# Wall air conditioner, indoor unit

**Who and why**
- Households cooling or heating one small room, with no floor space for a machine.
- This is the room half of a split air conditioner. The compressor and expansion valve are outdoors.
- Sold at a low to middle price; cost matters a great deal.
- 200,000 units a year.

**Performance**
- 2.2 kW of cooling, spread across the room and quiet enough for a bedroom.
- Outlet closes when off. Up-and-down direction is set from the infrared remote; left-and-right is set by hand, at least 25° each way.
- Up to 1.5 litres of condensate an hour leaves by gravity, with no drips indoors.

**Size and mounting**
- When shut, at most 860 mm wide, 310 mm high and 240 mm off the wall.
- At most 9 kg, so that one installer can hang it.
- 60 mm free below the ceiling, also during cleaning.
- The mounting holds three times the unit's weight for one minute.

**Cleaning**
- The owner removes the filters every few weeks without tools, and washes them in a 400 mm basin.
- Whatever covers them stays open by itself.

**Connections**
- Refrigerant R32, 42 bar.
- 45° flare joints: 6.35 mm pipe with 7/16-20 UNF, and 9.52 mm pipe with 5/8-18 UNF.
- Pipes, drain and cable pass through a wall up to 200 mm thick. Pipe joints must be reachable outside.
- Drain hose of 16 mm bore.
- 100 V, 50/60 Hz, 15 A plug to JIS C 8303. The outdoor unit takes its power, up to 15 A, and one signal wire from this unit.
- Electrical safety to IEC 60335-2-40.

**Making it**
- We are an appliance maker with our own moulding, pressing and coil shops.
- Moulds may have straight slides, but no collapsing cores.
- Final assembly is by hand, with screwdrivers. Large pieces should go in from the front.

**Design reasoning**

## What the brief loads

Three loads matter. The refrigerant pushes at 4.2 MPa on every tube and joint. The unit hangs from the wall: at 7.9 kg, three times its weight is 233 N. Water is the third. If half of 2.2 kW goes into condensing it, 1,100 W / 2,450 J/g gives 0.45 g/s, or 1.6 L/h, close to the brief's figure.

## A wide stream from a shallow box

The air must leave as a broad sheet. A centrifugal wheel blows from a short width and needs a spreading duct, for which there is no room between coil and outlet. A cross-flow wheel discharges along its whole length, so I use one 96 mm across and 573 mm long.

A flat coil in front of the wheel is the simplest to make. I want 252 mm of coil height, and the drain pan's rim lies 87 mm above the lower edge. A flat coil would end at about 341 mm, past the 310 mm limit. I therefore fold it into three slabs of 84 x 25.4 mm: one upright, one leaning back over the wheel, and one falling to the rear. The case ends at 280 mm.

Air enters through the roof and leaves below. The front panel then needs no grille.

## A wheel that leaves its mould

A one-piece wheel would need blades drafted over 570 mm. At 0.55° a side they would lose 5.5 mm a side, and they are only 2 mm thick. I split the wheel into ten SAN sections at 57 mm pitch. Each blade is 55 mm long and thins from 2 to about 0.9 mm. Its tip carries a 0.4 mm ridge, which melts into the next section's groove in ultrasonic welding.

There are 35 blades. Each section is turned 4° from the last, so that a whole row doesn't pass the tongue at once. Tongue and scroll stand 5 mm off the wheel at their nearest.

A bought 12 V, 20 W brushless motor drives an aluminium hub. The far end runs on a 6 mm steel pin in an acetal bush. Rubber rings carry motor and bush; their 7 mm walls are squeezed by 1 mm.

## The coil and its pressure

Twelve copper hairpins, nine return bends and two jumpers make one circuit of 24 passes, which needs no distributor. The weakest tube is the 7 x 0.3 mm hairpin: 4.2 x 3.35 / 0.3 = 47 MPa of hoop stress, and roughly 63 MPa where its bend thins the wall, against about 220 MPa tensile strength for annealed copper. The smallest bore is 4.5 mm, in the liquid union.

Each slab has 390 aluminium fins of 0.15 mm foil at 1.5 mm pitch. They have keyholes open to the edge, so the hairpins go in sideways before the lips are closed and the tubes expanded. The price is contact: each tube meets its fin mainly on four flats, not all round.

A steel tube sheet on the right and a glass-filled PP holder on the left close the coil's ends against air slipping past.

The pipe tails run through the wall. The brass unions end 235 and 252 mm behind its face, so a spanner reaches them outside a 200 mm wall.

## Water without a pump

A pump would add noise and a failure that wets the wall. Gravity is enough if every slab has something beneath it. The leaning slab drains onto the upright one, which drips into the pan; the rear slab drips into a gutter in the chassis, whose chute falls 54 mm into the pan. The pan's spigot has a bore of about 12 mm, and the hose falls 29 mm on its way out.

## Steering and closing the outlet

One HIPS flap covers the outlet and sets the vertical direction. It weighs about 0.13 kg, with its centre some 14 mm from the pivot: 0.13 x 9.81 x 14 = 18 N·mm. A bought geared stepper rated at 34 N·mm turns it through 95° between stops, and the drag of its gears holds it.

The case slides on from the front, beneath the flap. Square edges would need a slot of about 9 mm to pass each other, so I thin both: the case's lip to 1.2 mm from inside, and the flap's rear edge to 1 mm from outside. They pass with about 0.8 mm to spare. Shut, they stand 3.1 mm apart in depth and 0.9 mm in height, which leaves a slot of 3.2 mm. The flap's edge turns 33.6 mm from the pivot; the lip stands 36.4 mm off, the pan's wall at the right 37.2 mm and the vanes 40 mm.

Eight PP vanes, joined by a link, steer sideways. Their split pivots grip by friction, so they stay where a finger leaves them. The link meets the duct's walls at 30° each way.

## Cleaning under a low ceiling

The panel swings up on two pins. At 90° it is about level with the case's top, and an acetal stay props it there while the filters slide out forwards. At 105° it comes off its pins; its edge then stands 46 mm above the case.

One filter across the coil would be about 570 mm wide and wouldn't fit the basin. Two frames of 280 mm do, and the gap between them houses the stay.

## Hanging it single-handed

Screws straight through the chassis would have the installer holding the unit overhead while starting them. Instead a galvanised steel plate goes up first, and the unit drops on three hooks, each 50 mm wide and 1.5 mm thick. Two tabs below snap in.

Under proof load each hook takes 78 N at about 14 mm. With the centre of mass taken as 100 mm out, it also takes about 32 N of outward pull, up to 18 mm above the hook's foot. That is 1,668 N·mm on 18.75 mm³, or about 89 MPa. But the hooks don't share evenly, as motor and control box put the centre of mass perhaps 50 mm right of the middle. If only the middle and right hooks bear, 195 mm apart, the middle one takes 145/195 of the load, and 89 x 3 x 0.74 = 198 MPa. Soft sheet yields from about 140 MPa, and at 1.21 mm that hook would see 198 x (1.5 / 1.21)² = 304 MPa. The plate is therefore pressed from galvanised S250GD, which yields from 250 MPa, and is 1.5 mm thick. The thicker sheet costs about 0.15 kg. It springs back more, so the bending tools need a trial.

## Mains beside wet copper

The board sits in a covered box of flame-retardant ABS at the right, beyond the coil's end. On the board, whose layout isn't drawn here, mains and low voltage must lie 6 mm apart across a barrier. A relay passes the outdoor unit's 15 A, and an earth wire bonds the coil.

## Processes at 200,000 a year

At this volume moulds pay for themselves, and one moulding can be scroll, bearing seats and gutter at once. The housings are HIPS with 2.4 mm walls, drafted, with cored bosses and straight slides only. Wall plate and tube sheet come from progressive dies. Copper is bent and torch-brazed with lapped joints. Motors, cord, plug, sensors, lagging, hose and screws are bought.

## Order of assembly

Vanes and link go into the chassis first, followed by the wheel with its motor and three caps. The pan, hose, flap and stepper come next. The brazed coil enters from the front, with its tails through the back. The control box follows and is wired and closed. The case slides on from the front with three latches and two screws, then the filters, stay and panel. On site the unit is hung on its plate.

## Check against the brief

- **Cooling, 2.2 kW:** missed. I estimate about 1.3 kW with keyhole fins, still to be tested. Closed collars round the tubes are the remedy, and the fin die must not be cut before that is settled.
- **Spread and noise:** to be tested.
- **Closing the outlet:** met. The shut flap leaves only its running gap of about 3 mm all round.
- **Steering:** met. The flap is driven from the remote; the vanes turn 30° each way. How far the stream follows them is to be tested.
- **Condensate:** not met until two gutters are added, and then to be tested. Trough and gutter are level along their length and drain by the water's own head. I expect under 5 mm of water behind a wall of about 15 mm. The hairpins' left ends may also sweat slightly onto the bearing tower, which has no gutter, and the rear return bends reach past the chute, over the motor's tower. Both towers need a gutter into the pan, which isn't in the model yet.
- **Size:** met, at 780 x 280 x 215 mm.
- **Mass:** met, at 7.9 kg.
- **Ceiling gap:** met. Of 60 mm, the open panel uses 46, about 54 as it is drawn straight up off its pins, and about 59 as its drawn path then brings it forward.
- **Mounting:** the plate passes by calculation in 1.5 mm S250GD, even on two hooks; 1.21 mm soft sheet would have hardly any margin, and only if all three bear alike. The chassis' 2.4 mm HIPS wall above the hook slots is still to be worked out, and needs ribs if it proves too weak. To be proved by test.
- **Cleaning:** met. The panel's hinge arms are only 3.5 mm wide; forced past its stop, the panel should leave the pins before they break.
- **42 bar:** met by calculation; each coil is leak-tested.
- **Joints, wall and hose:** met. The two pipes leave the wall only 21 mm apart, so the installer has to ease them apart to turn the nuts.
- **Supply and outdoor feed:** laid out, with the signal on the outdoor cable's third wire, but missed on current: 15 A outdoors and about 0.3 A here make 15.3 A on a 15 A plug. The buyer must be asked to hold the outdoor unit to 14.7 A; the answer isn't in yet. The installer must remove the case and the box's cover, with two screws each, to reach the terminals.
- **IEC 60335-2-40:** to be tested.
- **Moulds and assembly:** met. Only straight slides are used, and the large pieces enter from the front.
- **Cost:** not costed. Pieces, moulds and assembly time must be priced before the moulds are ordered.

## Open points

These hold up the release:
- **Wall plate:** its load test, and the trial of its bending tools.
- **Fins:** the model that follows still has keyholes. To be worked out are the closed collars and their die, how the hairpins go in lengthwise, and, by test, whether the coil then reaches 2.2 kW.
- **Chassis:** the sum for its wall at the hooks, and the gutters on both towers.
- **Supply:** the buyer's answer on the outdoor unit's current.
- **Cost:** the prices of pieces, moulds and assembly time.

design.py (build123d, millimetres) builds the pieces and their assembly, and ends with product, the parts list, where each made piece names the folder of its shop programs. Its other words: bodies: what moves as one, the first standing still; joins: how the copies of a body hold; joints: a tree, each at 0 in the pose drawn; after: joints that move first; holds_by: the pair that keeps a setting, or hand, or load; stops: copies that meet at the end of a range; loops: pins that close a linkage; cables: drawn only; order: each copy with the way it comes from, and how far; show: about six seconds of the product at work; stands: false if it is held, hung or bolted down; mounted: what a wall, door or bench holds; comes_out: pulls right out; in_place: wound, tied or threaded where it sits; carries: the load of its use; yearly: how many are made in a year; spec: the ratings, loads, sizes and flows of such a product; turn: leaves its place by turning. Part 1 of 2:

FILE: design.py
"""Indoor unit of a split air conditioner. The wall is y = 0, and the housings share the middle of the case's lower rear edge as their origin."""
from functools import cache
from math import asin, cos, degrees, dist, exp, radians, sin, tan

from build123d import *
from build123d.topology import SkipClean


# Mouldings
WALL, DRAFT = 2.4, 0.6
SLOPE = tan(radians(DRAFT))
FRONT, BEHIND, UP, DOWN, LEFT, RIGHT = (0, -1, 0), (0, 1, 0), (0, 0, 1), (0, 0, -1), (-1, 0, 0), (1, 0, 0)
BOSS, BOSS_L, PILOT, CLEAR = 7.5, 13, 2.8, 4  # for 3.5 tapping screws
SMALL_BOSS, SMALL_PILOT = 6.5, 2.3  # for 2.9 tapping screws
RIDGE_H, RIDGE_ANGLE = 0.4, 70  # energy directors of the ultrasonic welds, which melt into the other piece

# Case; places on the belly are angles from straight down
WIDTH, DEPTH, REAR, EDGE_R = 780, 215, -1, 6
BELLY, BELLY_R = (-70, 206), 205
BAND_Z, FRONT_R, FRONT_ARC, SHOULDER_R = 81, 1830, 5.35, 29
DECK_Y, RECESS_X, RECESS_Y, SEAM = -200, 347, -187, 0.6
OUTLET_X, OUTLET = 343, (18.5, 43.6)
KNOCKOUT_X = 305
FIELD_X, FIELD_ANGLE = 366, 36.5
PANES = [(0, -9, 30, 18, 1), (0, 18, 8, 4.5, 2.2), (0, 6, 8, 4.5, 2.2), (11, 6, 8, 4.5, 2.2)]  # receiver window and lamps: x, y, width, height, radius
WINDOW_RIDGES = (-5.4, 0.5, 6.1)  # from the field's middle: below, between and above the panes
CASE_SCREWS = [(-375.5, 91), (350, 91)]
LATCH_XS, LATCH_Y, LATCH_W, LATCH_H = (-300, 0, 300), -7, 16, 1.4

# Front panel
HINGE, KNUCKLE_R, ARM_X, PANEL_REST, PANEL_LIFT = (-195, 260), 14.5, (343, 346.5), 90, 105
GRIP_X, GRIP_Z, PANEL_TOP = 344, 97, 253.5
HINGE_D, HINGE_FLATS, HINGE_PLAY = 6, 3.8, 0.4  # the eyes' mouths pass the pins' flats at full lift only
HEEL = (RECESS_Y + 1.8, HINGE[1] - HINGE_D / 2)  # there the arms' heels land on a ledge, and more lift prises the panel off unharmed
STAY_X, STAY_AT, STAY_BAR, STAY_T, STAY_TIP, TIP_R, STAY_SET, STAY_SWING = -55, (DECK_Y + WALL / 2, 215), 4, 3, (-4.2, -111.2), 1.5, 120, 134.4
CATCH_X, CATCH_Z, CATCH_W = 368, 108, 10

# Filters and top grille
FILTER_XS, FILTER_W, FILTER_T, MESH_T, MESH_INSET = (-198, 88), 280, 2.1, 0.3, 3
FILTER_BEND, FILTER_R, FILTER_TOP, FILTER_DROP = (-186, 242.5), 14.1, 168, 130
RAIL_Z = FILTER_BEND[1] + FILTER_R - 0.1

# Fan, motor and bearing
FAN, FAN_R, FAN_X, SECTIONS, SECTION_L, RING_T, STAGGER = (-88, 130), 48, 230, 10, 57, 3, 4
BLADES, BLADE_IN, CAMBER_R, BLADE_ARC, BLADE_T = 35, 35, 10.5, 78, 2
HUB_D, HUB_L, HUB_IN, SHAFT_D, SHAFT_FLAT, SET_SCREW_Z, STUB_D = 20, 24, 10, 8, 3.5, -8, 6
CRADLE_XS, TOWER_W, TOWER_TOP, FOOT_Y, FOOT_Z = (-357, 265, 331), 22, 172, -122, 67
MOUNT_D, MOUNT_BORE, MOUNT_W, SADDLE_R, LIP_R, CAP_SCREW, CAP_T = 44, 30, 10, 21, 19.5, 31, 3

# Chassis
BACK_Y, TRAY_Z, DUCT_X = -15, (3, 277), (-346, 233)
NOSE_ANGLE, NOSE_R, SPIRAL, LIP = 48, 53, 0.246, (-128, 14.5)
CHUTE_X, CHUTE, LEDGE = (DUCT_X[1], 257), [(BACK_Y, 148), (FOOT_Y, 94)], [(FAN[0], 90), (FOOT_Y, 88)]  # the coil stands on the chute at the right, and on a ledge at the left
COIL_SCREWS = [(x, z) for x in (-376, 274) for z in (210, 240)]
PAN_SCREWS = [(x, 57) for x in CRADLE_XS[:2]]
BOX_SCREWS = [(312, 248), (368, 238)]

# Wall plate
PLATE_T, PLATE_W, HOOK_XS, HOOK_W, HOOK_Z, HOOK_Y, HOOK_H = 1.5, 460, (-195, 0, 195), 50, 246, -16.3, 10
TAB_XS, TAB_W, TAB_Z, TAB_Y, DIMPLE_Y, DIMPLE_D, DIMPLE_H, RAIL_SPAN = (-175, 175), 30, 6.1, -17, -9.5, 2.5, 1.2, 70
PLATE_SLOTS = [(x, z) for x in (-200, -100, 0, 100, 200) for z in (215, 40)]
PLATE_WINDOWS, PLATE_WINDOW, PLATE_SLOT, PLATE_R = [(-105, 128), (105, 128)], (170, 120, 10), (20, 5), 4

# Coil
FIN_T, FIN_PITCH, FIN_LOTS, FIN_X, COIL_L = 0.15, 1.5, (2, 3, 5, 13), -348, 585
TUBE_D, TUBE_WALL, TUBE_PITCH, ROW_PITCH = 7, 0.3, 21, 12.7
SLAB_L, SLAB_W, SHEET_X, SHEET_T = 4 * TUBE_PITCH, 2 * ROW_PITCH, FIN_X + COIL_L, 0.76
HOLES = [((k + 0.5) * TUBE_PITCH / 2, ROW_PITCH * (0.5 if k % 2 else 1.5)) for k in range(8)]
SLABS = [Plane((FIN_X, y, z), (0, cos(radians(a)), sin(radians(a))), RIGHT) for y, z, a in ((-156, 89, 90), (-156, 174, 45), (-95.5, 233.5, -45))]
TUBES = [tuple(slab.from_local_coords(hole))[1:] for slab in SLABS for hole in HOLES]
HAIRPINS = [(s + k, s + k + 2) for s in (0, 8, 16) for k in (0, 1, 4, 5)]
BENDS = [(s + k, s + k + 1) for s in (0, 8, 16) for k in (1, 3, 5)]
JUMPERS = [(7, 8), (15, 16)]
HAIRPIN_X, BEND_LEG, LIQUID, GAS = (FIN_X - 4, SHEET_X + 9), 10, (6.35, 0.5), (9.52, 1.2)
END_PLATE, HUB_SLOT, GUTTER_MOUTH = [(-185, 88), (-185, 186), (-120, 251), (-17, 251)], HUB_D / 2 + 3, [(-17, 156), (-36, 156)]
FLANGE_Z, SHEET_R, SEAL, SEAL_Z, LAGGING = (200, 249), 1.5, (10, 5), 187, 4
SENSOR_D, SENSOR_L, SLEEVE, ROOM_SENSOR, GROMMET_HOLE, GROMMET_LIP, EARTH, EARTH_HOLE = 5, 20, (6, 0.4), (-50, 241), 8, 2.5, (-30, 226), 4.3
HOUSE_WALL = 200  # the tails pass a wall so thick, and are joined outside it
LIQUID_RUN = [(SHEET_X + 3, *TUBES[0]), (282, *TUBES[0]), (282, TUBES[0][0], 186), (282, -58, 186), (371, -58, 186), (371, -58, 66), (371, HOUSE_WALL + 30, 66)]
GAS_RUN = [(SHEET_X + 2, *TUBES[-1]), (357, *TUBES[-1]), (357, TUBES[-1][0], 82), (357, HOUSE_WALL + 10, 82)]
LIQUID_R, GAS_R, SOCKET_L, HEX_Z = 15, 20, 7, (8, 15)
LIQUID_UNION = dict(socket=6.4, bore=4.5, neck=10, flats=14, thread=11.11, pitch=25.4 / 20, length=29)  # 45 degree flare, 7/16-20 UNF
GAS_UNION = dict(socket=9.6, bore=7, neck=13, flats=17, thread=15.87, pitch=25.4 / 18, length=32)  # 45 degree flare, 5/8-18 UNF

# Flap, and what the outlet hides
FLAP_X, FLAP, FLAP_T, FLAP_PIVOT, FLAP_SWING, PIN_D = 340, (19.4, 42.8), 2, (28.5, 13), 95, 5
PAN_X, PAN_TOP, CHEEK_X, TONGUE_R = (-372, 346.5), 87, (343.3, 346.5), 53
DRAIN, DRAIN_D, DRAIN_BORE, HOSE_END, HOSE_FALL = (333, 75.2), 16, 12, HOUSE_WALL + 60, 29  # for 16 mm drain hose
STEPPER_X, STEPPER_OFFSET, STEPPER_EAR, KEY = 353, 8, 17.5, (5, 3)  # 28 mm geared stepper
VANES, VANE_PITCH, VANE_AT, VANE_ARM, VANE_SWING, SEAT_L, LINK_Z, LINK_W, LINK_T = 8, 70, (-98, 30.2), 18, 30, 6.8, 32, 8, 1.5
VANE_XS = [sum(DUCT_X) / 2 + (k - (VANES - 1) / 2) * VANE_PITCH for k in range(VANES)]

# Electrics
BOX_AT, BOX, BOX_LUG, POST_H = (339, -134, 180), (84, 160, 44), 85, 9
BOARD, BOARD_T, BOARD_HOLES = (74, 146), 1.6, [(x, y) for x in (-32, 32) for y in (-68, 52)]
SOCKETS = dict(cord=(11.5, -56), outdoor=(-25, -56), fan=(-12, 50), flap=(-32, 30), display=(-32, 23), coil=(-32, 6), room=(-32, -2))
DISPLAY, DISPLAY_Y, DISPLAY_Z, DISPLAY_HOLES, DISPLAY_SOCKET = (31, 40), 4, -10, [(-11, 19), (11, 19)], (-11.5, 6)
CORD_XS, CORD_Z, CORD_D, CORD_BEND, BUSH_R = (30, 14), BOX[2] - 5, 8, 27, 6  # for 15 A: the cord has 2 x 2 mm2, the outdoor cable 3 x 1.5
PLUG_AT, LIFT = (-317, 0, -95), 118


def polar(centre, radius, angle):
    return centre[0] + radius * cos(radians(angle)), centre[1] + radius * sin(radians(angle))


def belly(angle, depth=0):
    return polar(BELLY, BELLY_R - depth, -90 - angle)


def scroll(angle, behind=0):
    """A point of the logarithmic spiral round the fan."""
    return polar(FAN, NOSE_R * exp(SPIRAL * radians(NOSE_ANGLE - angle)) + behind, angle)


def on_slope(line, y):
    (y0, z0), (y1, z1) = line
    return y, z0 + (z1 - z0) * (y - y0) / (y1 - y0)


def turned(point, centre, angle):
    return tuple(Vector(centre) + (Vector(point) - Vector(centre)).rotate(Axis.Z, angle))[:2]


AXLE = belly(*FLAP_PIVOT)
STEPPER = Plane((STEPPER_X, *AXLE), (0, cos(radians(FLAP_PIVOT[0])), -sin(radians(FLAP_PIVOT[0]))), RIGHT)
STEPPER_EARS = [(x, STEPPER_OFFSET) for x in (-STEPPER_EAR, STEPPER_EAR)]
FIELD = Plane((FIELD_X, *belly(FIELD_ANGLE)), RIGHT, (0, -sin(radians(FIELD_ANGLE)), -cos(radians(FIELD_ANGLE))))


def outline(*points, plane=Plane.YZ):
    """A face, as a rule in the side view (y, z). A point in square brackets lies on an arc between its neighbours."""
    at = [plane.from_local_coords(tuple(p)) for p in points]
    edges = []
    for k, point in enumerate(points):
        if isinstance(point, list):
            edges.append(Edge.make_three_point_arc(at[k - 1], at[k], at[(k + 1) % len(at)]))
        elif not isinstance(points[k - 1], list):
            edges.append(Edge.make_line(at[k - 1], at[k]))
    return Face(Wire(edges))


def grown(face, by):
    return Face(face.outer_wire().offset_2d(by, kind=Kind.INTERSECTION)) if by else face


def prism(face, x0, x1, way=(0, 0, 0), root=(0, 0)):
    """A side view drawn out from x0 to x1. With a way, both ends lean in by the draft from the root on."""
    solid = Solid.extrude(Pos(x0 - 5) * face, (x1 - x0 + 10, 0, 0))
    for x, inward in ((x0, RIGHT), (x1, LEFT)):
        solid = solid.split(Plane((x, *root), z_dir=Vector(inward) - Vector(way) * SLOPE))
    return solid


def block(x0, x1, y0, y1, z0, z1):
    return Solid.make_box(x1 - x0, y1 - y0, z1 - z0, Plane((x0, y0, z0)))


def rod(at, way, d, length, taper=0):
    plane = Plane(at, z_dir=way)
    return Solid.make_cone(d / 2, d / 2 - taper * length, length, plane) if taper else Solid.make_cylinder(d / 2, length, plane)


def lathed(*points):
    """A section (r, z) turned about z."""
    return Solid.revolve(outline(*points, plane=Plane.XZ), 360, Axis.Z)


def ridge(at, plane):
    """An energy director's section, rooted just under the face at that point."""
    half = (RIDGE_H + 0.1) * tan(radians(RIDGE_ANGLE / 2))
    return outline((at[0] - half, at[1] - 0.1), (at[0] + half, at[1] - 0.1), (at[0], at[1] + RIDGE_H), plane=plane)


def bosses(places, way, d=BOSS, pilot=PILOT, length=BOSS_L):
    add([rod(at, way, d, length, SLOPE) for at in places])
    add([rod(at, way, pilot - 0.1, length, -SLOPE) for at in places], mode=Mode.SUBTRACT)


@cache
def body(inset=0, rear=REAR):
    """The unit's outer form, or the room so far inside it."""
    crease = degrees(asin((DEPTH + BELLY[0] - inset) / (BELLY_R - inset)))
    front = (FRONT_R - DEPTH, BAND_Z)
    shoulder = polar(front, FRONT_R - SHOULDER_R, 180 - FRONT_ARC)
    low, high = belly(DRAFT, inset), polar(shoulder, SHOULDER_R - inset, 90 + DRAFT)
    side = outline((rear, low[1] - (rear - low[0]) * SLOPE), low, [*belly(25, inset)], belly(crease, inset), polar(front, FRONT_R - inset, 180),
                   [*polar(front, FRONT_R - inset, 177)], polar(front, FRONT_R - inset, 180 - FRONT_ARC), [*polar(shoulder, SHOULDER_R - inset, 135)],
                   high, (rear, high[1] + (rear - high[0]) * SLOPE))
    solid = prism(side, inset - WIDTH / 2, WIDTH / 2 - inset, FRONT)
    return solid.fillet(EDGE_R - inset, [e for e in solid.edges() if abs(e.center().X) > WIDTH / 3 and e.center().Y < rear - 1])


def panel_seat(grow=0):
    """The room of the front panel, with the recess between the shoulders."""
    tuck = 270 - degrees(asin((HINGE[0] - DECK_Y) / KNUCKLE_R))
    seat = outline((-230, BAND_Z - 0.5), (DECK_Y, BAND_Z), polar(HINGE, KNUCKLE_R, tuck), [*polar(HINGE, KNUCKLE_R, 220)], polar(HINGE, KNUCKLE_R, 185), (-230, 265))
    recess = outline((-230, 241), (DECK_Y, 241), (RECESS_Y, 252), (RECESS_Y, 266), (RECESS_Y + 7, 290), (-230, 290))
    return [prism(grown(seat, grow), -400, 400), prism(grown(recess, grow), -RECESS_X - grow, RECESS_X + grow, BEHIND, HINGE)]


def case_room():
    return body(WALL, 10).cut(*panel_seat(WALL))


def pin_windows():
    """The case is open behind each hinge pin, for the arm's heel, and behind the stay's bar."""
    behind_bar = Pos(STAY_X, *STAY_AT) * block(-STAY_T / 2 - 0.3, STAY_T / 2 + 0.3, 0, 5, -STAY_BAR / 2, STAY_BAR / 2)
    return [behind_bar, *(block(x - 2.2, x + 2.2, HINGE[0], RECESS_Y + 7, HEEL[1], HINGE[1] + 12.5) for x in (2.2 - RECESS_X, RECESS_X - 2.2))]


def rear_notches():
    """The cord's way out, and the slits of the two pipe knock-outs."""
    slit = outline((5, -1), (-45, 0), (-45, 4), (5, 4))
    return [block(-395, -377, -12, 5, -5, 12), *(prism(slit, x - 1, x + 1, FRONT) for x in (-KNOCKOUT_X, KNOCKOUT_X))]


def make_case():
    with BuildPart() as rails:
        with BuildSketch():
            with Locations([(x, RAIL_Z) for x in {c + s * (FILTER_W / 2 + 3) for c in FILTER_XS for s in (-1, 1)}]):
                Polygon((-8, -3.6), (8, -3.6), (8, 0), (1.8, 0), (1.8, 25), (-1.8, 25), (-1.8, 0), (-8, 0), align=None)
        extrude(amount=115, taper=DRAFT)
    with BuildPart() as case:
        add(body())
        add(panel_seat(), mode=Mode.SUBTRACT)
        add(case_room().cut(Pos(0, RECESS_Y) * mirror(rails.part.rotate(Axis.X, 90), Plane.XZ, mode=Mode.PRIVATE)), mode=Mode.SUBTRACT)
        add(prism(outline(belly(OUTLET[0], -3), belly(OUTLET[0], WALL / 2), belly(OUTLET[0] - 1.5, 3), belly(30, 12), belly(OUTLET[1], 2.6), belly(OUTLET[1], -3), belly(30, -12)), -OUTLET_X, OUTLET_X), mode=Mode.SUBTRACT)
        with BuildSketch(FIELD):
            for x, y, *size in PANES:
                with Locations((x, y)):
                    RectangleRounded(*size)
        extrude(amount=-5, mode=Mode.SUBTRACT)
        for x in FILTER_XS:  # top grille, filter slots and deck windows
            with Locations((x, -98, 279)), GridLocations(90, 14, 3, 10):
                Box(86, 11, 8, mode=Mode.SUBTRACT)
            with Locations((x, DECK_Y, 178)), Locations([(90 * i, 0, 60 * k) for i in (-1, 0, 1) for k in (-0.5, 0.5)]):
                Box(84, 10, 54, mode=Mode.SUBTRACT)
            add(block(x - FILTER_W / 2 - 0.5, x + FILTER_W / 2 + 0.5, RECESS_Y - 1, RECESS_Y + 4, RAIL_Z, RAIL_Z + FILTER_T + 0.7), mode=Mode.SUBTRACT)
        add([*pin_windows(), *rear_notches()], mode=Mode.SUBTRACT)
        pin = rod((-2.5, 0, 0), RIGHT, HINGE_D, 5) & block(-3, 3, -4, 4, -HINGE_FLATS / 2, HINGE_FLATS / 2)
        add([Pos(x, *HINGE) * Rot(-PANEL_LIFT, 0, 0) * pin for x in (1.5 - RECESS_X, RECESS_X - 1.5)])
        add(Pos(STAY_X, *STAY_AT) * block(-STAY_T / 2 - 0.3, STAY_T / 2 + 0.3, -5, 5, -6, 12), mode=Mode.SUBTRACT)
        add(rod((STAY_X - 3, *STAY_AT), RIGHT, STAY_BAR, 6))
        with Locations([(x, LATCH_Y - 3.45, 279) for x in LATCH_XS]):
            Box(LATCH_W + 1, 7, 8, mode=Mode.SUBTRACT)
        with Locations([(x, DECK_Y, CATCH_Z) for x in (3 - CATCH_X, CATCH_X - 3)]):
            Box(6, 10, CATCH_W + 2, mode=Mode.SUBTRACT)
        add([rod((x, DECK_Y, z), BEHIND, CLEAR, WALL) for x, z in CASE_SCREWS], mode=Mode.SUBTRACT)
    return case.part


def panel_edge(inset=0):
    """What lies beyond the panel's rim; further in for its inside."""
    r, back = KNUCKLE_R + SEAM, DECK_Y - SEAM + inset * 3
    foot, grip = BAND_Z + SEAM + inset, GRIP_Z + inset
    knuckle = outline((-230, 252), polar(HINGE, r, 212), [*polar(HINGE, r, 230)], polar(HINGE, r, 262), (-150, 240), (-150, 300), (-230, 300))
    top = [block(-400, 400, -230, 0, PANEL_TOP, 300), prism(knuckle, -400, -ARM_X[1]), prism(knuckle, ARM_X[1], 400)]
    return [block(-400, 400, back, 10, -10, 300), *top, prism(outline((-230, foot + 0.3), (-150, foot - 0.6), (-150, -10), (-230, -10)), -400, 400),
            prism(outline((-230, grip + 0.3), (-150, grip - 0.6), (-150, 0), (-230, 0)), -GRIP_X - inset, GRIP_X + inset, BEHIND, (-DEPTH, 0))]


def make_panel():
    arm = outline((-207.5, 232), (-205.5, 251), [-203.7, 259], (-201.5, 264.5), polar(HINGE, 10.2, 102), turned(HEEL, HINGE, PANEL_LIFT),
                  polar(HINGE, 6, 85), [*polar(HINGE, 6, 0)], polar(HINGE, 6, -55))
    jaw = (HINGE_FLATS + HINGE_PLAY) / 2
    lead_in = Pos(0, *HINGE) * outline((0, -jaw), (3.5, -jaw - 0.04), (7, -jaw - 1), (7, jaw + 2.5), (2.6, jaw + 0.04), (0, jaw))  # the upper jaw flares, to clear the pin as the heel prises
    seat = turned(turned(Vector(STAY_AT) + Vector(STAY_TIP), STAY_AT, -STAY_SET), HINGE, PANEL_REST)[1] - TIP_R - 0.5
    catch = outline((-2.4, -213), (0.7, -213), (0.55, -201), (-0.1, -200.4), (-0.1, -197.5), (0.5, -196.7), (-0.9, -193), (-1.9, -193), plane=Plane.XY)
    with BuildPart() as fittings:
        add(prism(arm, *ARM_X, BEHIND, (-207, 0)))
        add([rod((ARM_X[0] - 1, *HINGE), RIGHT, HINGE_D + HINGE_PLAY, 6), prism(lead_in, ARM_X[0] - 1, ARM_X[1] + 1)], mode=Mode.SUBTRACT)
        extrude(Pos(CATCH_X, 0, CATCH_Z - CATCH_W / 2) * catch, CATCH_W, dir=UP)
        mirror(about=Plane.YZ)
    with BuildPart() as panel:
        add(body())
        add(panel_edge(), mode=Mode.SUBTRACT)
        add(body(WALL, 10).cut(*panel_edge(WALL)[-2:]), mode=Mode.SUBTRACT)
        add(fittings.part)
        add(prism(outline((-212, seat + 0.05), (-206.7, seat), (-206.7, seat - 1.4), (-212, seat - 1.5)), STAY_X - 10, STAY_X + 10, BEHIND, (-212, 0)))  # the stay's seat
    return panel.part


def make_stay():
    """Hangs between the filters, and props the open panel. Pressed down hard, it bows aside and slips out."""
    y, z = STAY_TIP
    with BuildPart() as stay:
        with BuildSketch(Plane.YZ):
            Circle(STAY_BAR / 2 + 1.6)
            Polygon((-3.4, 1), (y - 3, -12), (y - 3, z + 10), (y - TIP_R, z), (y + TIP_R, z), (y + 3, z + 10), (-1.6, -4), (1, -3), align=None)
            with Locations(STAY_TIP):
                Circle(TIP_R)
            Circle(STAY_BAR / 2 + 0.15, mode=Mode.SUBTRACT)
            Polygon((0, -1.6), (2, -1.6), (4, -2.4), (4, 2.4), (2, 1.6), (0, 1.6), align=None, mode=Mode.SUBTRACT)
        extrude(amount=STAY_T / 2, both=True)
    return stay.part

def filter_band(inner, outer, trim=0):
    """The filter's side view between two radii, about the centre of its bend. Its legs lie 45 degrees either side of z."""
    def run(r):
        return [turned(p, (0, 0), -45) for p in ((FILTER_TOP - trim, r), (0, r), polar((0, 0), r, 135), (-r, 0), (-r, trim - FILTER_DROP))]
    a, b = run(inner), run(outer)[::-1]
    return outline(*a[:2], [*a[2]], *a[3:], *b[:2], [*b[2]], *b[3:])


def make_mesh():
    with BuildPart() as mesh:
        extrude(filter_band(FILTER_R, FILTER_R + MESH_T, MESH_INSET), FILTER_W / 2 - MESH_INSET, both=True)
    return mesh.part

def make_filter():
    outer = FILTER_R + FILTER_T
    tab = [turned(p, (0, 0), -45) for p in ((1 - outer, -FILTER_DROP), (-outer - 5, -FILTER_DROP), (-outer - 5, 2 - FILTER_DROP), (1 - outer, 2 - FILTER_DROP))]
    with BuildPart() as frame:
        add(prism(filter_band(FILTER_R, outer), -FILTER_W / 2, FILTER_W / 2, UP, (0, -105)))
        with BuildSketch(Plane.XY.offset(20)):
            with Locations((0, 12.6)), GridLocations(90, 42.8, 3, 5):
                Rectangle(86, 40.3)
        extrude(amount=-130, taper=DRAFT, mode=Mode.SUBTRACT)
        extrude(outline(*tab), 20, both=True)
        add(make_mesh(), mode=Mode.SUBTRACT)
    return frame.part


def towers(inset=0):
    """The chassis' hollow towers: three cradles, the rear gutter's chute, and the control box's seat."""
    foot = [(FOOT_Y, FOOT_Z), (FOOT_Y - 50 * SLOPE, FOOT_Z - 50), *([(FOOT_Y - 0.5, 0), (15, 0)] if inset else [(-2, 15)])]
    rear = 15 if inset else -2
    head = [(rear, TOWER_TOP + rear * SLOPE), (FAN[0], TOWER_TOP + FAN[0] * SLOPE), LEDGE[0]]
    sides = [(head + [LEDGE[1]] + foot, x - TOWER_W / 2, x + TOWER_W / 2) for x in CRADLE_XS[:2]]
    sides.append((head + [(rear, 89 - rear * SLOPE)], CRADLE_XS[2] - TOWER_W / 2, CRADLE_XS[2] + TOWER_W / 2))
    sides.append(([(rear, 148.3 + rear * SLOPE), *CHUTE] + foot, *CHUTE_X))
    sides.append(([(rear, 262 + rear * SLOPE), (BOX_AT[1], 260.5), (BOX_AT[1], 228), (rear, 226.5 - rear * SLOPE)], 300, 380))
    solids = [prism(grown(outline(*side), -inset), x0 + inset, x1 - inset, FRONT) for side, x0, x1 in sides]
    if inset:
        return [s.cut(rod((-400, *FAN), RIGHT, 2 * (SADDLE_R + WALL), 800)) if k < 3 else s for k, s in enumerate(solids)]
    return solids


def tray(inset=0):
    face = Face(Wire.make_rect(WIDTH - 2 * (WALL + 0.4 + inset), TRAY_Z[1] - TRAY_Z[0] - 2 * inset))
    return Plane((0, REAR, sum(TRAY_Z) / 2), RIGHT, FRONT) * Solid.extrude_taper(face.fillet_2d(4.5 - inset, face.vertices()), (0, 0, REAR - BACK_Y - inset), DRAFT)


def chassis_rooms():
    behind_scroll = outline((5, 6), (LIP[0] + 1, 6.5), (LIP[0] + 1, LIP[1] - 2.2), scroll(-75, WALL), [*scroll(-45, WALL)], scroll(-14, WALL), [*scroll(0, WALL)], scroll(14.7, WALL), (5, 147))
    rooms = [prism(behind_scroll, CRADLE_XS[0] - TOWER_W / 2 + WALL, CRADLE_XS[1] + TOWER_W / 2 - WALL, FRONT), *towers(WALL)]
    behind, *hollows = (room.split(Plane.XY.offset(6)) for room in rooms)
    web = outline((10, 0), (LIP[0], 0), (LIP[0], 160), (10, 160))  # either side of each tab of the wall plate, it ties the bottom rail to the scroll
    webs = [prism(web, x - 1.85, x + 1.85, BEHIND, LIP) for tab in TAB_XS for x in (tab - RAIL_SPAN / 2, tab + RAIL_SPAN / 2)]
    chute_head = prism(outline((10, 145), (-30, 137), (-30, 160), (10, 160)), *CHUTE_X, BEHIND, (-30, 0))  # the chute's floor and sides run on to the back wall
    return [tray(WALL), *behind.cut(*webs, chute_head).solids(), *hollows]


def saddle(x):
    return [rod((x - 11, *FAN), RIGHT, 2 * LIP_R, 22), rod((x - MOUNT_W / 2, *FAN), RIGHT, 2 * SADDLE_R, MOUNT_W)]


def make_chassis():
    duct = outline(LIP, scroll(-75), [*scroll(-45)], scroll(-14), [*scroll(17)], scroll(NOSE_ANGLE), scroll(NOSE_ANGLE, WALL), [*scroll(32, WALL)], scroll(17, WALL),
                   (BACK_Y - 1.4, 149), (BACK_Y, TRAY_Z[1] - 1), (BACK_Y + 1, TRAY_Z[1] - 1), (BACK_Y + 1, 10.8), (LIP[0] + 1, LIP[1] - 2.2))
    kerb = [(-66, 119), (-120, 88.4), (-128, 88.5), (-128, 96.5), (-66, 128)]
    latch = outline((LATCH_Y, TRAY_Z[1] - 1), (LATCH_Y, TRAY_Z[1] + LATCH_H), (LATCH_Y - 1.5, TRAY_Z[1] + LATCH_H), (LATCH_Y - 6, TRAY_Z[1] - 1))
    with BuildPart() as chassis:
        add([tray(), *towers(), prism(duct, DUCT_X[0] - 1.8, DUCT_X[1] + 3)])
        add(prism(outline(*kerb, scroll(NOSE_ANGLE, 1), [*scroll(24, 1)], scroll(0, 1)), DUCT_X[1], DUCT_X[1] + 3.8, FRONT))
        add([prism(outline(*kerb, (-51, 128.2)), 249.6, 254, FRONT), prism(outline((-120, 95), (-128, 91), (-128, 88.5), (-120, 88.4)), DUCT_X[1] + 2, 252)])
        add(chassis_rooms(), mode=Mode.SUBTRACT)
        add([cut for x in CRADLE_XS for cut in saddle(x)] + [block(254, 260, -130, FAN[0], FAN[1] - LIP_R, FAN[1])], mode=Mode.SUBTRACT)
        bosses([(x, FAN[0], FAN[1] + s * CAP_SCREW) for x in CRADLE_XS for s in (-1, 1)] + [(x, BACK_Y, z) for x, z in COIL_SCREWS]
               + [(x, BOX_AT[1], z) for x, z in BOX_SCREWS] + [(x, FOOT_Y - (FOOT_Z - z - 4) * SLOPE, z) for x, z in PAN_SCREWS], BEHIND)
        add([rod((x, FOOT_Y - 1, z), BEHIND, PILOT, 2) for x, z in PAN_SCREWS], mode=Mode.SUBTRACT)
        add([Pos(x, *VANE_AT) * block(-5, 5, -5, 5, -SEAT_L, 0) for x in VANE_XS] + [prism(latch, x - LATCH_W / 2, x + LATCH_W / 2) for x in LATCH_XS])
        add([rod((x, *VANE_AT), DOWN, PIN_D, 10) for x in VANE_XS] + [rod((x, DIMPLE_Y, 0), UP, 5, 7) for x in TAB_XS], mode=Mode.SUBTRACT)
        add([block(x - HOOK_W / 2 - 1, x + HOOK_W / 2 + 1, -20, -10, HOOK_Z - HOOK_H - 4, HOOK_Z) for x in HOOK_XS], mode=Mode.SUBTRACT)
        add([block(318, 381, -20, -10, 52, 87), block(345, 381, -20, -10, 52, 121), rear_notches()[0]], mode=Mode.SUBTRACT)  # pipes, hose and cord
    return chassis.part


def bent_strip(points, t):
    """A side view of sheet, bent at an inside radius of one thickness; the points lie on its middle."""
    with BuildSketch() as strip:
        with BuildLine():
            FilletPolyline(points, radius=1.5 * t)
        trace(line_width=t)
    return strip.sketch


PLATE_Z = (TAB_Z + 6, HOOK_Z - 8)


def make_wall_plate():
    t = PLATE_T
    hook = bent_strip([(-t / 2, PLATE_Z[1]), (-t / 2, HOOK_Z - t / 2), (HOOK_Y - t / 2, HOOK_Z - t / 2), (HOOK_Y - t / 2, HOOK_Z + HOOK_H)], t)
    tab = bent_strip([(-t / 2, PLATE_Z[0]), (-t / 2, TAB_Z + t / 2), (TAB_Y, TAB_Z + t / 2)], t)
    with BuildPart() as plate:
        with BuildSketch(Plane.XZ):
            with Locations((0, sum(PLATE_Z) / 2)):
                RectangleRounded(PLATE_W, PLATE_Z[1] - PLATE_Z[0], PLATE_R)
            with Locations(PLATE_WINDOWS):
                RectangleRounded(*PLATE_WINDOW, mode=Mode.SUBTRACT)
            with Locations(PLATE_SLOTS):
                SlotCenterToCenter(*PLATE_SLOT, mode=Mode.SUBTRACT)
        extrude(amount=t)
        for shape, places, width in ((hook, HOOK_XS, HOOK_W), (tab, TAB_XS, TAB_W)):
            for x in places:
                extrude(Plane.YZ.offset(x) * shape, width / 2, both=True)
        for z, mode in ((TAB_Z, Mode.ADD), (TAB_Z + t, Mode.SUBTRACT)):
            add([rod((x, DIMPLE_Y, z), DOWN, DIMPLE_D + 2 * DIMPLE_H, DIMPLE_H, 1) for x in TAB_XS], mode=mode)
    return plate.part


def fan_ring(bore):
    """A ring or disc, with a groove in its back for the tips of the next blades."""
    inner, outer = BLADE_IN + 0.2, FAN_R - 1.4
    return lathed((bore, 0), (inner, 0), (inner, 1), (outer, 1), (outer, 0), (FAN_R, 0), (FAN_R, RING_T), (bore, RING_T))


def blades():
    centre, end = (BLADE_IN, CAMBER_R), BLADE_ARC - 90
    belly_r, back_r = CAMBER_R - BLADE_T / 2, CAMBER_R + BLADE_T / 2
    root = outline(polar(centre, back_r, -90), [*polar(centre, back_r, -50)], polar(centre, back_r, end),
                   polar(centre, belly_r, end), [*polar(centre, belly_r, -50)], polar(centre, belly_r, -90), plane=Plane.XY)
    length = SECTION_L + 1 - RING_T
    director = Pos(centre) * Rot(0, 0, 5 - 90) * Solid.revolve(ridge((CAMBER_R, length), Plane.XZ), BLADE_ARC - 10, Axis.Z)
    blade = Solid.extrude_taper(root, (0, 0, length), 0.55) + director
    with Locations((0, 0, RING_T)), PolarLocations(0, BLADES):
        add(blade)


def make_fan_section():
    with BuildPart() as section:
        add(fan_ring(BLADE_IN - 2))
        blades()
    return section.part


def make_drive_section():
    with BuildPart() as section:
        add(rod((0, 0, 0), UP, 2 * FAN_R, RING_T))
        add(rod((0, 0, 0), UP, HUB_D + 6, HUB_IN, 2 * SLOPE))
        Cylinder(HUB_D / 2, 2 * HUB_IN, mode=Mode.SUBTRACT)
        blades()
    return section.part


def make_end_disc():
    with BuildPart() as disc:
        add(fan_ring(0))
        add(rod((0, 0, 0), DOWN, 12, 10, 2 * SLOPE))
        Cylinder(STUB_D / 2, 30, mode=Mode.SUBTRACT)
    return disc.part


def make_hub():
    """Knurled where the drive section is moulded round it."""
    with BuildPart() as hub:
        with Locations((0, 0, HUB_IN)):
            Cylinder(HUB_D / 2, HUB_L, align=(Align.CENTER, Align.CENTER, Align.MAX))
        chamfer(hub.edges().sort_by(Axis.Z)[0], 0.5)
        Cylinder(SHAFT_D / 2, 2 * HUB_L, mode=Mode.SUBTRACT)
        add(rod((0, 0, SET_SCREW_Z), LEFT, 4, HUB_D), mode=Mode.SUBTRACT)
    return hub.part


def make_bush():
    bore, rim, z = STUB_D / 2 + 0.1, MOUNT_BORE / 2, MOUNT_W / 2
    with BuildPart() as bush:
        add(lathed((bore + 0.05, -z - 6), (5.4, -z - 6), (5.5, -z - 2), (18, -z - 2), (18, -z), (rim + 0.3, -z), (rim + 0.2, z), (rim - 1.8, z), (rim - 2, -z), (5.6, -z), (5.4, z),
                   (bore + 0.12, z), (bore, -z - 2)))
    return bush.part


def make_tube(d, bore, length):
    with BuildPart() as tube:
        with BuildSketch():
            Circle(d / 2)
            Circle(bore / 2, mode=Mode.SUBTRACT)
        extrude(amount=length)
    return tube.part


def make_mount():
    return make_tube(MOUNT_D, MOUNT_BORE, MOUNT_W)


def make_cap():
    r, end = SADDLE_R + WALL, CAP_SCREW + 7
    side = outline((0, -end), (-CAP_T, -end), (-CAP_T, -r), [-r, 0], (-CAP_T, r), (-CAP_T, end), (0, end))
    with BuildPart() as cap:
        add(prism(side, -8, 8, FRONT))
        add([Pos(0, -FAN[0], -FAN[1]) * cut for cut in saddle(0)], mode=Mode.SUBTRACT)
        add([rod((0, 0, z), FRONT, CLEAR, CAP_T) for z in (-CAP_SCREW, CAP_SCREW)], mode=Mode.SUBTRACT)
    return cap.part


MOTOR_L = CRADLE_XS[2] - CRADLE_XS[1]


def make_motor():
    r, z = MOUNT_BORE / 2, MOUNT_W / 2
    with BuildPart() as motor:
        add(lathed((4.1, -6), (r, -6), (r, z), (18, z), (18, 13), (40, 13), (42, 15), (42, MOTOR_L - 15), (40, MOTOR_L - 13), (18, MOTOR_L - 13), (18, MOTOR_L - z), (r, MOTOR_L - z),
                   (r, MOTOR_L + 6), (0, MOTOR_L + 6), (0, MOTOR_L), (4.1, MOTOR_L)))
    return motor.part


def make_motor_shaft():
    with BuildPart() as shaft:
        add(rod((0, 0, -41), UP, SHAFT_D - 0.02, MOTOR_L + 40.9))
        add(block(-5, -SHAFT_FLAT, -5, 5, -42, -18), mode=Mode.SUBTRACT)
    return shaft.part


def fin_outline():
    keyhole = [(-3.03, 6.35), (-3.03, 1.76), (-4.2, -0.75), (0, -4.95), (4.2, -0.75), (3.03, 1.76), (3.03, 6.35)]
    inner = [(s + a, t - b) for s, t in HOLES[1::2] for a, b in keyhole]
    outer = [(s - a, t + b) for s, t in HOLES[-2::-2] for a, b in keyhole]
    return [(0, 0), *inner, (SLAB_L, 0), (SLAB_L, SLAB_W), *outer, (0, SLAB_W)]


def make_fin_slab():
    with BuildPart() as fin:
        extrude(outline(*fin_outline(), plane=Plane.XY), FIN_T, dir=UP)
        with Locations((0, 0), (SLAB_L - FIN_T, 0)):
            Box(FIN_T, SLAB_W, FIN_PITCH, align=Align.MIN)
    stack, height = fin.solid(), FIN_PITCH
    with SkipClean():
        for lot in FIN_LOTS:
            stack = stack.fuse(*(Pos(0, 0, k * height) * stack for k in range(1, lot)), glue=True)
            height *= lot
    return stack


def make_u(pair, d, wall, leg):
    """A U of tube between two of the coil's tubes, with its legs along z."""
    span = dist(*(TUBES[k] for k in pair))
    with BuildPart() as u:
        with BuildLine(Plane.XZ):
            Line((0, leg), (0, 0))
            ThreePointArc((0, 0), (span / 2, -span / 2), (span, 0))
            Line((span, 0), (span, leg))
        with BuildSketch(Plane.XY.offset(leg)):
            Circle(d / 2)
            Circle(d / 2 - wall, mode=Mode.SUBTRACT)
        sweep()
    return u.part


def make_hairpin():
    return make_u(HAIRPINS[0], TUBE_D, TUBE_WALL, HAIRPIN_X[1] - HAIRPIN_X[0])


def make_return_bend():
    return make_u(BENDS[0], *LIQUID, BEND_LEG)


def make_front_jumper():
    return make_u(JUMPERS[0], *LIQUID, BEND_LEG)


def make_top_jumper():
    return make_u(JUMPERS[1], *LIQUID, BEND_LEG)


def make_pipe(run, radius, d, wall):
    with BuildPart() as pipe:
        with BuildLine():
            FilletPolyline(run, radius=radius)
        with BuildSketch(Plane(run[0], z_dir=Vector(run[1]) - Vector(run[0]))):
            Circle(d / 2)
            Circle(d / 2 - wall, mode=Mode.SUBTRACT)
        sweep()
    return pipe.part


def make_liquid_pipe():
    return make_pipe(LIQUID_RUN, LIQUID_R, *LIQUID)


def make_gas_pipe():
    return make_pipe(GAS_RUN, GAS_R, *GAS)


def make_lagging(run, radius, d):
    return make_pipe(run, radius, d + 0.3 + 2 * LAGGING, LAGGING)


def union_nose(bore, thread, length, **_):
    """From the flare cone's tip back to the thread: (r, z)."""
    tip, root = bore / 2 + 0.4, thread / 2 - 1
    return [(tip, length), (root, length - root + tip), (root, length - root + tip - 1), (thread / 2, length - root + tip - 2)]


def make_union(socket, bore, neck, flats, thread, pitch, length):
    relief = thread / 2 - 1
    with BuildPart() as union:
        with BuildSketch(Plane.XY.offset(HEX_Z[0])):
            RegularPolygon(flats / 2, 6, major_radius=False)
        extrude(amount=HEX_Z[1] - HEX_Z[0])
        add(lathed((0, length), *union_nose(bore, thread, length), (thread / 2, HEX_Z[1] + 2.5), (relief, HEX_Z[1] + 2.5), (relief, HEX_Z[1]), (neck / 2, HEX_Z[0]), (neck / 2, 0), (0, 0)))
        add([rod((0, 0, 0), UP, bore, length), rod((0, 0, 0), UP, socket, SOCKET_L)], mode=Mode.SUBTRACT)
    return union.part


def make_liquid_union():
    return make_union(**LIQUID_UNION)


def make_gas_union():
    return make_union(**GAS_UNION)


SHEET_FLANGE_X = COIL_SCREWS[-1][0] + 8
SHEET_FOOT = [*GUTTER_MOUTH, (FAN[0] + HUB_SLOT, 123), (FAN[0] + HUB_SLOT, FAN[1] + HUB_SLOT), (FAN[0] - HUB_SLOT, FAN[1] + HUB_SLOT),
              on_slope(CHUTE, FAN[0] - HUB_SLOT), CHUTE[1], (-150, END_PLATE[0][1])]
SHEET_OUTLINE = [*SHEET_FOOT, *END_PLATE[:-1], (-22, END_PLATE[-1][1]), (-22, FLANGE_Z[0] - 4), (END_PLATE[-1][0], FLANGE_Z[0] - 4)]


def make_tube_sheet():
    """Closes the coil's right end round the fan's hub, and stands on the chute."""
    t = SHEET_T
    flange = bent_strip([(SHEET_X + t / 2, -23), (SHEET_X + t / 2, BACK_Y - t / 2), (SHEET_FLANGE_X, BACK_Y - t / 2)], t)
    with BuildPart() as sheet:
        with BuildSketch(Plane.YZ.offset(SHEET_X)) as web:
            Polygon(*SHEET_OUTLINE[::-1], align=None)
            fillet(web.vertices().sort_by(Axis.Y)[2:-2], SHEET_R)
            for places, d in ((TUBES, TUBE_D), ([ROOM_SENSOR], GROMMET_HOLE), ([EARTH], EARTH_HOLE)):
                with Locations(places):
                    Circle(d / 2, mode=Mode.SUBTRACT)
        extrude(amount=t)
        extrude(Pos(0, 0, FLANGE_Z[0]) * flange, FLANGE_Z[1] - FLANGE_Z[0], dir=UP)
        add([rod((x, BACK_Y, z), FRONT, CLEAR, t) for x, z in COIL_SCREWS[2:]], mode=Mode.SUBTRACT)
    return sheet.part


def make_coil_holder():
    """Closes the coil's left end round the bearing's cap, and stands on the ledge."""
    x1, x0 = FIN_X, COIL_SCREWS[0][0] - 6
    foot = [(END_PLATE[-1][0], 173.5), (-92, 173.5), (-92, 155), (-98, 155), (-113, 140), on_slope(LEDGE, -113), LEDGE[1]]
    with BuildPart() as holder:
        with BuildSketch(Plane.YZ.offset(x1)) as web:
            Polygon(*(foot + END_PLATE)[::-1], align=None)
            fillet(web.vertices(), 1)
            for a, b in HAIRPINS:
                SlotCenterPoint((Vector(TUBES[a]) + Vector(TUBES[b])) / 2, TUBES[a], TUBE_D + 0.2, mode=Mode.SUBTRACT)
        extrude(amount=-WALL)
        for x, t, inset in ((x1, WALL + 0.28, 0), (x0, WALL - 0.08, 1)):
            with BuildSketch(Plane.YZ.offset(x)), Locations((BACK_Y - t / 2, sum(FLANGE_Z) / 2)):
                Rectangle(t, FLANGE_Z[1] - FLANGE_Z[0] - 2 * inset)
        loft()
        add([rod((x, BACK_Y, z), FRONT, CLEAR, 3) for x, z in COIL_SCREWS[:2]], mode=Mode.SUBTRACT)
    return holder.part


def make_air_seal():
    with BuildPart() as seal:
        Box(*SEAL, COIL_L, align=Align.MIN)
    return seal.part


def make_sensor_sleeve():
    return make_tube(SLEEVE[0], SLEEVE[0] - 2 * SLEEVE[1], SENSOR_L)


def make_thermistor():
    with BuildPart() as probe:
        add(lathed((0, 0), (2.9, 0), (2.9, -3), (0, -3)))
        add(rod((0, 0, 0), UP, SENSOR_D, SENSOR_L))
    return probe.part


def make_grommet():
    bore, neck, rim, far = SENSOR_D / 2 - 0.25, GROMMET_HOLE / 2, GROMMET_HOLE / 2 + 1.5, SHEET_T + GROMMET_LIP
    with BuildPart() as grommet:
        add(lathed((bore, -GROMMET_LIP), (rim, -GROMMET_LIP), (rim, 0), (neck, 0), (neck, SHEET_T), (rim, SHEET_T), (rim, far), (bore, far)))
    return grommet.part


def make_earth_screw():
    with BuildPart() as screw:
        add(lathed((0, -8), (2, -8), (2, 0), (4, 0), (4, 1.8), (2.6, 3.1), (0, 3.1)))
    return screw.part


def make_earth_nut():
    with BuildPart() as nut:
        with BuildSketch():
            RegularPolygon(3.5, 6, major_radius=False)
            Circle(2, mode=Mode.SUBTRACT)
        extrude(amount=3.2)
    return nut.part


def make_ring_terminal():
    with BuildPart() as terminal:
        add([make_tube(8, EARTH_HOLE, 0.8), block(3, 8, -2, 2, 0, 0.8), rod((7, 0, 1.8), RIGHT, 3.6, 5)])
    return terminal.part


PAN_LIP = [(-208, 63.8), (-208, 61), (-196, 68.5)]
TONGUE_IN = [(-153.6, 76.4), (-152, 94), polar(FAN, TONGUE_R + WALL, 203), polar(FAN, TONGUE_R + WALL, 234)]

def pan_hollows():
    """The underside of the pan's sloping floor, and the outlet with the inside of the tongue."""
    ramp = outline((-196, 0), PAN_LIP[2], (-124.86, 81.7), (-124.7, 66.6), (-124.7, 0))
    duct = outline((-155, 0), *TONGUE_IN[:3], [*polar(FAN, TONGUE_R + WALL, 220)], TONGUE_IN[3], (-110, 80), (-110, 0))
    return [prism(ramp, PAN_X[0] + 3, DUCT_X[1] - 2.4, UP, (0, FOOT_Z)), prism(duct, -CHEEK_X[0], DUCT_X[1] - 2.4, UP, (0, FOOT_Z))]

def make_pan():
    foot, crest = FOOT_Y - 49 * SLOPE, polar(FAN, TONGUE_R, 199)
    tray_side = outline(*PAN_LIP, (-124.7, 66.6), (-124.15, 18), (foot, 18), (FOOT_Y, FOOT_Z), (-122.3, PAN_TOP), (-124.3, PAN_TOP),
                        (-124.6, 69), (-193, 71), (-193.3, PAN_TOP), (-195.3, PAN_TOP), (-195.6, 71.5))
    ramp = outline((-194, 69), (-194, 71.3), (-123, 84.5), (-123, FOOT_Z))
    tongue = outline((-156.3, 72), (-154.3, 95), (crest[0] - 1.5, crest[1]), crest, [*polar(FAN, TONGUE_R, 217)], polar(FAN, TONGUE_R, 234), TONGUE_IN[3], (-123, 82), (-123, 72))
    end = outline((-195, 69), (-194.7, 93), (-184, 93), (-178, PAN_TOP), (-122.6, PAN_TOP), (-122.4, FOOT_Z))
    cheek = [(-207, 62.5), (-196, 69.5), (-123, 68), (-123, 18), belly(20.5, 3.2), [*belly(32, 3.2)], belly(42.5, 3.2)]
    shut, full = belly(FLAP[1], FLAP_T), turned(belly(FLAP[0], FLAP_T), AXLE, FLAP_SWING)  # where the flap's edges meet the hanger and the stop
    stop = outline((full[0] + 1, full[1] + 1.6), (full[0] - 2, full[1] - 3.2), (full[0] - 9, 68.5), (full[0] + 1.2, 68.5))
    hanger = outline(polar(AXLE, 6.5, -130), [*polar(AXLE, 6.5, -70)], polar(AXLE, 6.5, -1), (-154.6, 77.5), (-196, 69.5),
                     (shut[0] - 0.1, 62.5), shut, (AXLE[0] - 12, AXLE[1] + 4), (AXLE[0] - 6, AXLE[1] + 1))
    with BuildPart() as pan:
        add([prism(tray_side, *PAN_X), prism(ramp, PAN_X[0], DUCT_X[1], UP, (0, FOOT_Z)), prism(tongue, *DUCT_X, UP, (0, FOOT_Z))])
        add([prism(end, x, x + 3, UP, (0, FOOT_Z)) for x in (PAN_X[0], PAN_X[1] - 3)])
        add(pan_hollows(), mode=Mode.SUBTRACT)
        add(prism(outline(*cheek), *CHEEK_X, DOWN, (0, FOOT_Z)))
        add(prism(outline(*cheek[:2], (-123, 83), *cheek[3:]), -CHEEK_X[1], -CHEEK_X[0], DOWN, (0, FOOT_Z)))
        add([prism(hanger, -1.6, 1.6, DOWN, (0, FOOT_Z)), prism(stop, 318, 320, DOWN, (0, FOOT_Z))])
        add([rod((-350, *AXLE), RIGHT, PIN_D + 0.3, 360), block(-3, 3, -190, AXLE[0], AXLE[1] - 2.65, AXLE[1] + 2.65), rod((340, *AXLE), RIGHT, 9.3, 10)], mode=Mode.SUBTRACT)
        ears = [STEPPER.from_local_coords((*ear, -8)) for ear in STEPPER_EARS]
        add([rod(at, RIGHT, SMALL_BOSS, 8, SLOPE) for at in ears] + [rod((DRAIN[0], FOOT_Y - 1, DRAIN[1]), BEHIND, DRAIN_D + 0.9, 23, SLOPE)])
        add([rod(at - Vector(3, 0, 0), RIGHT, SMALL_PILOT, 11) for at in ears] + [rod((DRAIN[0], FOOT_Y + 23, DRAIN[1]), FRONT, DRAIN_BORE + 0.4, 26, SLOPE)], mode=Mode.SUBTRACT)
        for (x, z), wall in zip(CASE_SCREWS, (PAN_X[0] + 1.5, PAN_X[1] - 1.5)):
            with BuildSketch(Plane((x, DECK_Y + WALL, z), z_dir=BEHIND, x_dir=(wall - x, 0, 0))):
                Circle(BOSS / 2)
                Polygon((0, BOSS / 2), (0, -BOSS / 2), (abs(wall - x), -BOSS / 2 - 0.05), (abs(wall - x), BOSS / 2 + 0.05), align=None)
            extrude(amount=BOSS_L)
        add([rod((x, DECK_Y + WALL, z), BEHIND, PILOT + 0.1, BOSS_L, SLOPE) for x, z in CASE_SCREWS], mode=Mode.SUBTRACT)
        add([rod((x, FOOT_Y, z), FRONT, CLEAR, 4) for x, z in PAN_SCREWS], mode=Mode.SUBTRACT)
    return pan.part


LINING = [*TONGUE_IN[:3], *(polar(FAN, TONGUE_R + WALL + 0.5, angle) for angle in (218, 233))]
LINING_X = (DUCT_X[0] + 4, DUCT_X[1] - 4)


def make_pan_lining():
    """Fills the tongue, so that the outlet's roof is smooth and doesn't sweat."""
    with BuildPart() as lining:
        add(prism(outline(*LINING), *LINING_X))
    return lining.part


def make_drain_hose():
    x, z = DRAIN
    return make_pipe([(x, FOOT_Y + 4, z), (x, FOOT_Y + 32, z), (x, HOSE_END, z - HOSE_FALL)], 100, DRAIN_D + 3, 1.5)


def key(clearance=0):
    """The stepper's shaft: 5 mm with two flats."""
    with BuildSketch() as section:
        Circle((KEY[0] + clearance) / 2)
        Rectangle(KEY[0] + 1, KEY[1] + clearance, mode=Mode.INTERSECT)
    return section.sketch


def make_flap():
    skin = outline(belly(FLAP[0] + 1), [*belly(30)], belly(FLAP[1]), belly(FLAP[1], FLAP_T), [*belly(30, FLAP_T)], belly(FLAP[0], FLAP_T),
                   belly(FLAP[0], FLAP_T / 2))  # thinned at the rear, where the case's lip slides in beneath it
    ear = outline(belly(24, 1), polar(AXLE, 5, 15), [*polar(AXLE, 5, 60)], polar(AXLE, 5, 110), belly(33, 1), [*belly(28, 1)])
    with BuildPart() as flap:
        add(prism(skin, -FLAP_X, FLAP_X))
        for x0, x1 in ((-FLAP_X, 3 - FLAP_X), (-7.5, -5.2), (2, 4.3), (FLAP_X - 4, FLAP_X)):
            add(prism(ear, x0, x1, UP, belly(24)))
        add([rod((1 - FLAP_X, *AXLE), LEFT, PIN_D, 7.2), rod((-6, *AXLE), RIGHT, PIN_D, 9)])
        extrude(STEPPER.offset(FLAP_X - STEPPER_X) * key(), -5, mode=Mode.SUBTRACT)
    return flap.part


def make_coupler():
    """About the stepper's face, from which the shaft points down z."""
    with BuildPart() as coupler:
        add(rod((0, 0, -4.1), DOWN, 9.1, STEPPER_X - FLAP_X - 4.2, SLOPE))
        extrude(Pos(0, 0, -11) * key(0.06), FLAP_X - STEPPER_X + 7)
        extrude(key(0.1), -10.2, mode=Mode.SUBTRACT)
    return coupler.part


def make_stepper():
    with BuildPart() as stepper:
        with BuildSketch():
            with Locations((0, STEPPER_OFFSET)):
                SlotCenterToCenter(2 * STEPPER_EAR, 7)
            with Locations(STEPPER_EARS):
                Circle(2.1, mode=Mode.SUBTRACT)
        extrude(amount=0.8)
        add([rod((0, STEPPER_OFFSET, 0), UP, 28, 19), block(-7, 7, STEPPER_OFFSET, STEPPER_OFFSET + 17, 2, 19), rod((0, 0, 0), DOWN, 9, 1.5)])
        add(rod((0, 0, 8), DOWN, KEY[0] + 0.1, 10), mode=Mode.SUBTRACT)
    return stepper.part


def make_stepper_shaft():
    with BuildPart() as shaft:
        add(rod((0, 0, 7.9), DOWN, KEY[0], 17.9))
        add([block(-3, 3, y, y + 2, -11, -4) for y in (KEY[1] / 2, -KEY[1] / 2 - 2)], mode=Mode.SUBTRACT)
    return shaft.part


def make_vane():
    """The two springy legs of its pivot press on the hole in the scroll's floor, so that it stays where it is set."""
    r = PIN_D / 2
    with BuildPart() as vane:
        with BuildSketch(Plane.YZ) as blade:
            Polygon((-24, -6), (-7, 1), (4, 1), (26, 14), (26, 37), (-9, 42), (-10, LINK_Z), (-24, LINK_Z), align=None)
            fillet(blade.vertices(), 2)
        extrude(amount=0.75, both=True)
        add(lathed((0, 2), (4, 2), (4, 0), (r - 0.05, 0), (r + 0.25, -SEAT_L - 0.1), (r + 0.55, -SEAT_L - 0.1), (r - 0.4, -SEAT_L - 3), (0, -SEAT_L - 3)))
        add(block(-4, 4, -1.1, 1.1, -12, -0.5), mode=Mode.SUBTRACT)
        with Locations((0, -VANE_ARM, LINK_Z)):
            add(lathed((0, -3), (1.5, -3), (1.5, LINK_T + 0.2), (1.95, LINK_T + 0.2), (1.1, LINK_T + 2.2), (0, LINK_T + 2.2)))
    return vane.part


def make_link():
    """Its ends meet the duct's walls at full swing. Each eye is slit, and spreads over the vane's barb."""
    length = DUCT_X[1] - DUCT_X[0] + 2 * (110 * SLOPE - VANE_ARM * sin(radians(VANE_SWING)))
    with BuildPart() as link:
        with BuildSketch():
            RectangleRounded(length, LINK_W, 1)
            with GridLocations(VANE_PITCH, 0, VANES, 1):
                Circle(1.6, mode=Mode.SUBTRACT)
                SlotOverall(24, 1.2, mode=Mode.SUBTRACT)
        extrude(amount=LINK_T)
        with BuildSketch():
            Rectangle(10, LINK_T)
        extrude(amount=-10, taper=DRAFT)
    return link.part


BOX_LUGS = [(0, -BOX_LUG), (0, BOX_LUG)]
CORD_NOTCH = outline((-85, CORD_Z - BUSH_R), (-70, CORD_Z - BUSH_R), (-70, 50), (-85, 50))
BOX_NOTCHES = [*(prism(CORD_NOTCH, x - BUSH_R, x + BUSH_R, DOWN, (0, CORD_Z)) for x in CORD_XS), block(-50, -35, 20, 36, CORD_Z - 5, 50)]


def box_form(inset=0):
    face = Face(Wire.make_rect(BOX[0] - 2 * inset, BOX[1] - 2 * inset))
    return Plane((0, 0, BOX[2]), RIGHT, DOWN) * Solid.extrude_taper(face.fillet_2d(4 - inset, face.vertices()), (0, 0, BOX[2] - inset), DRAFT)
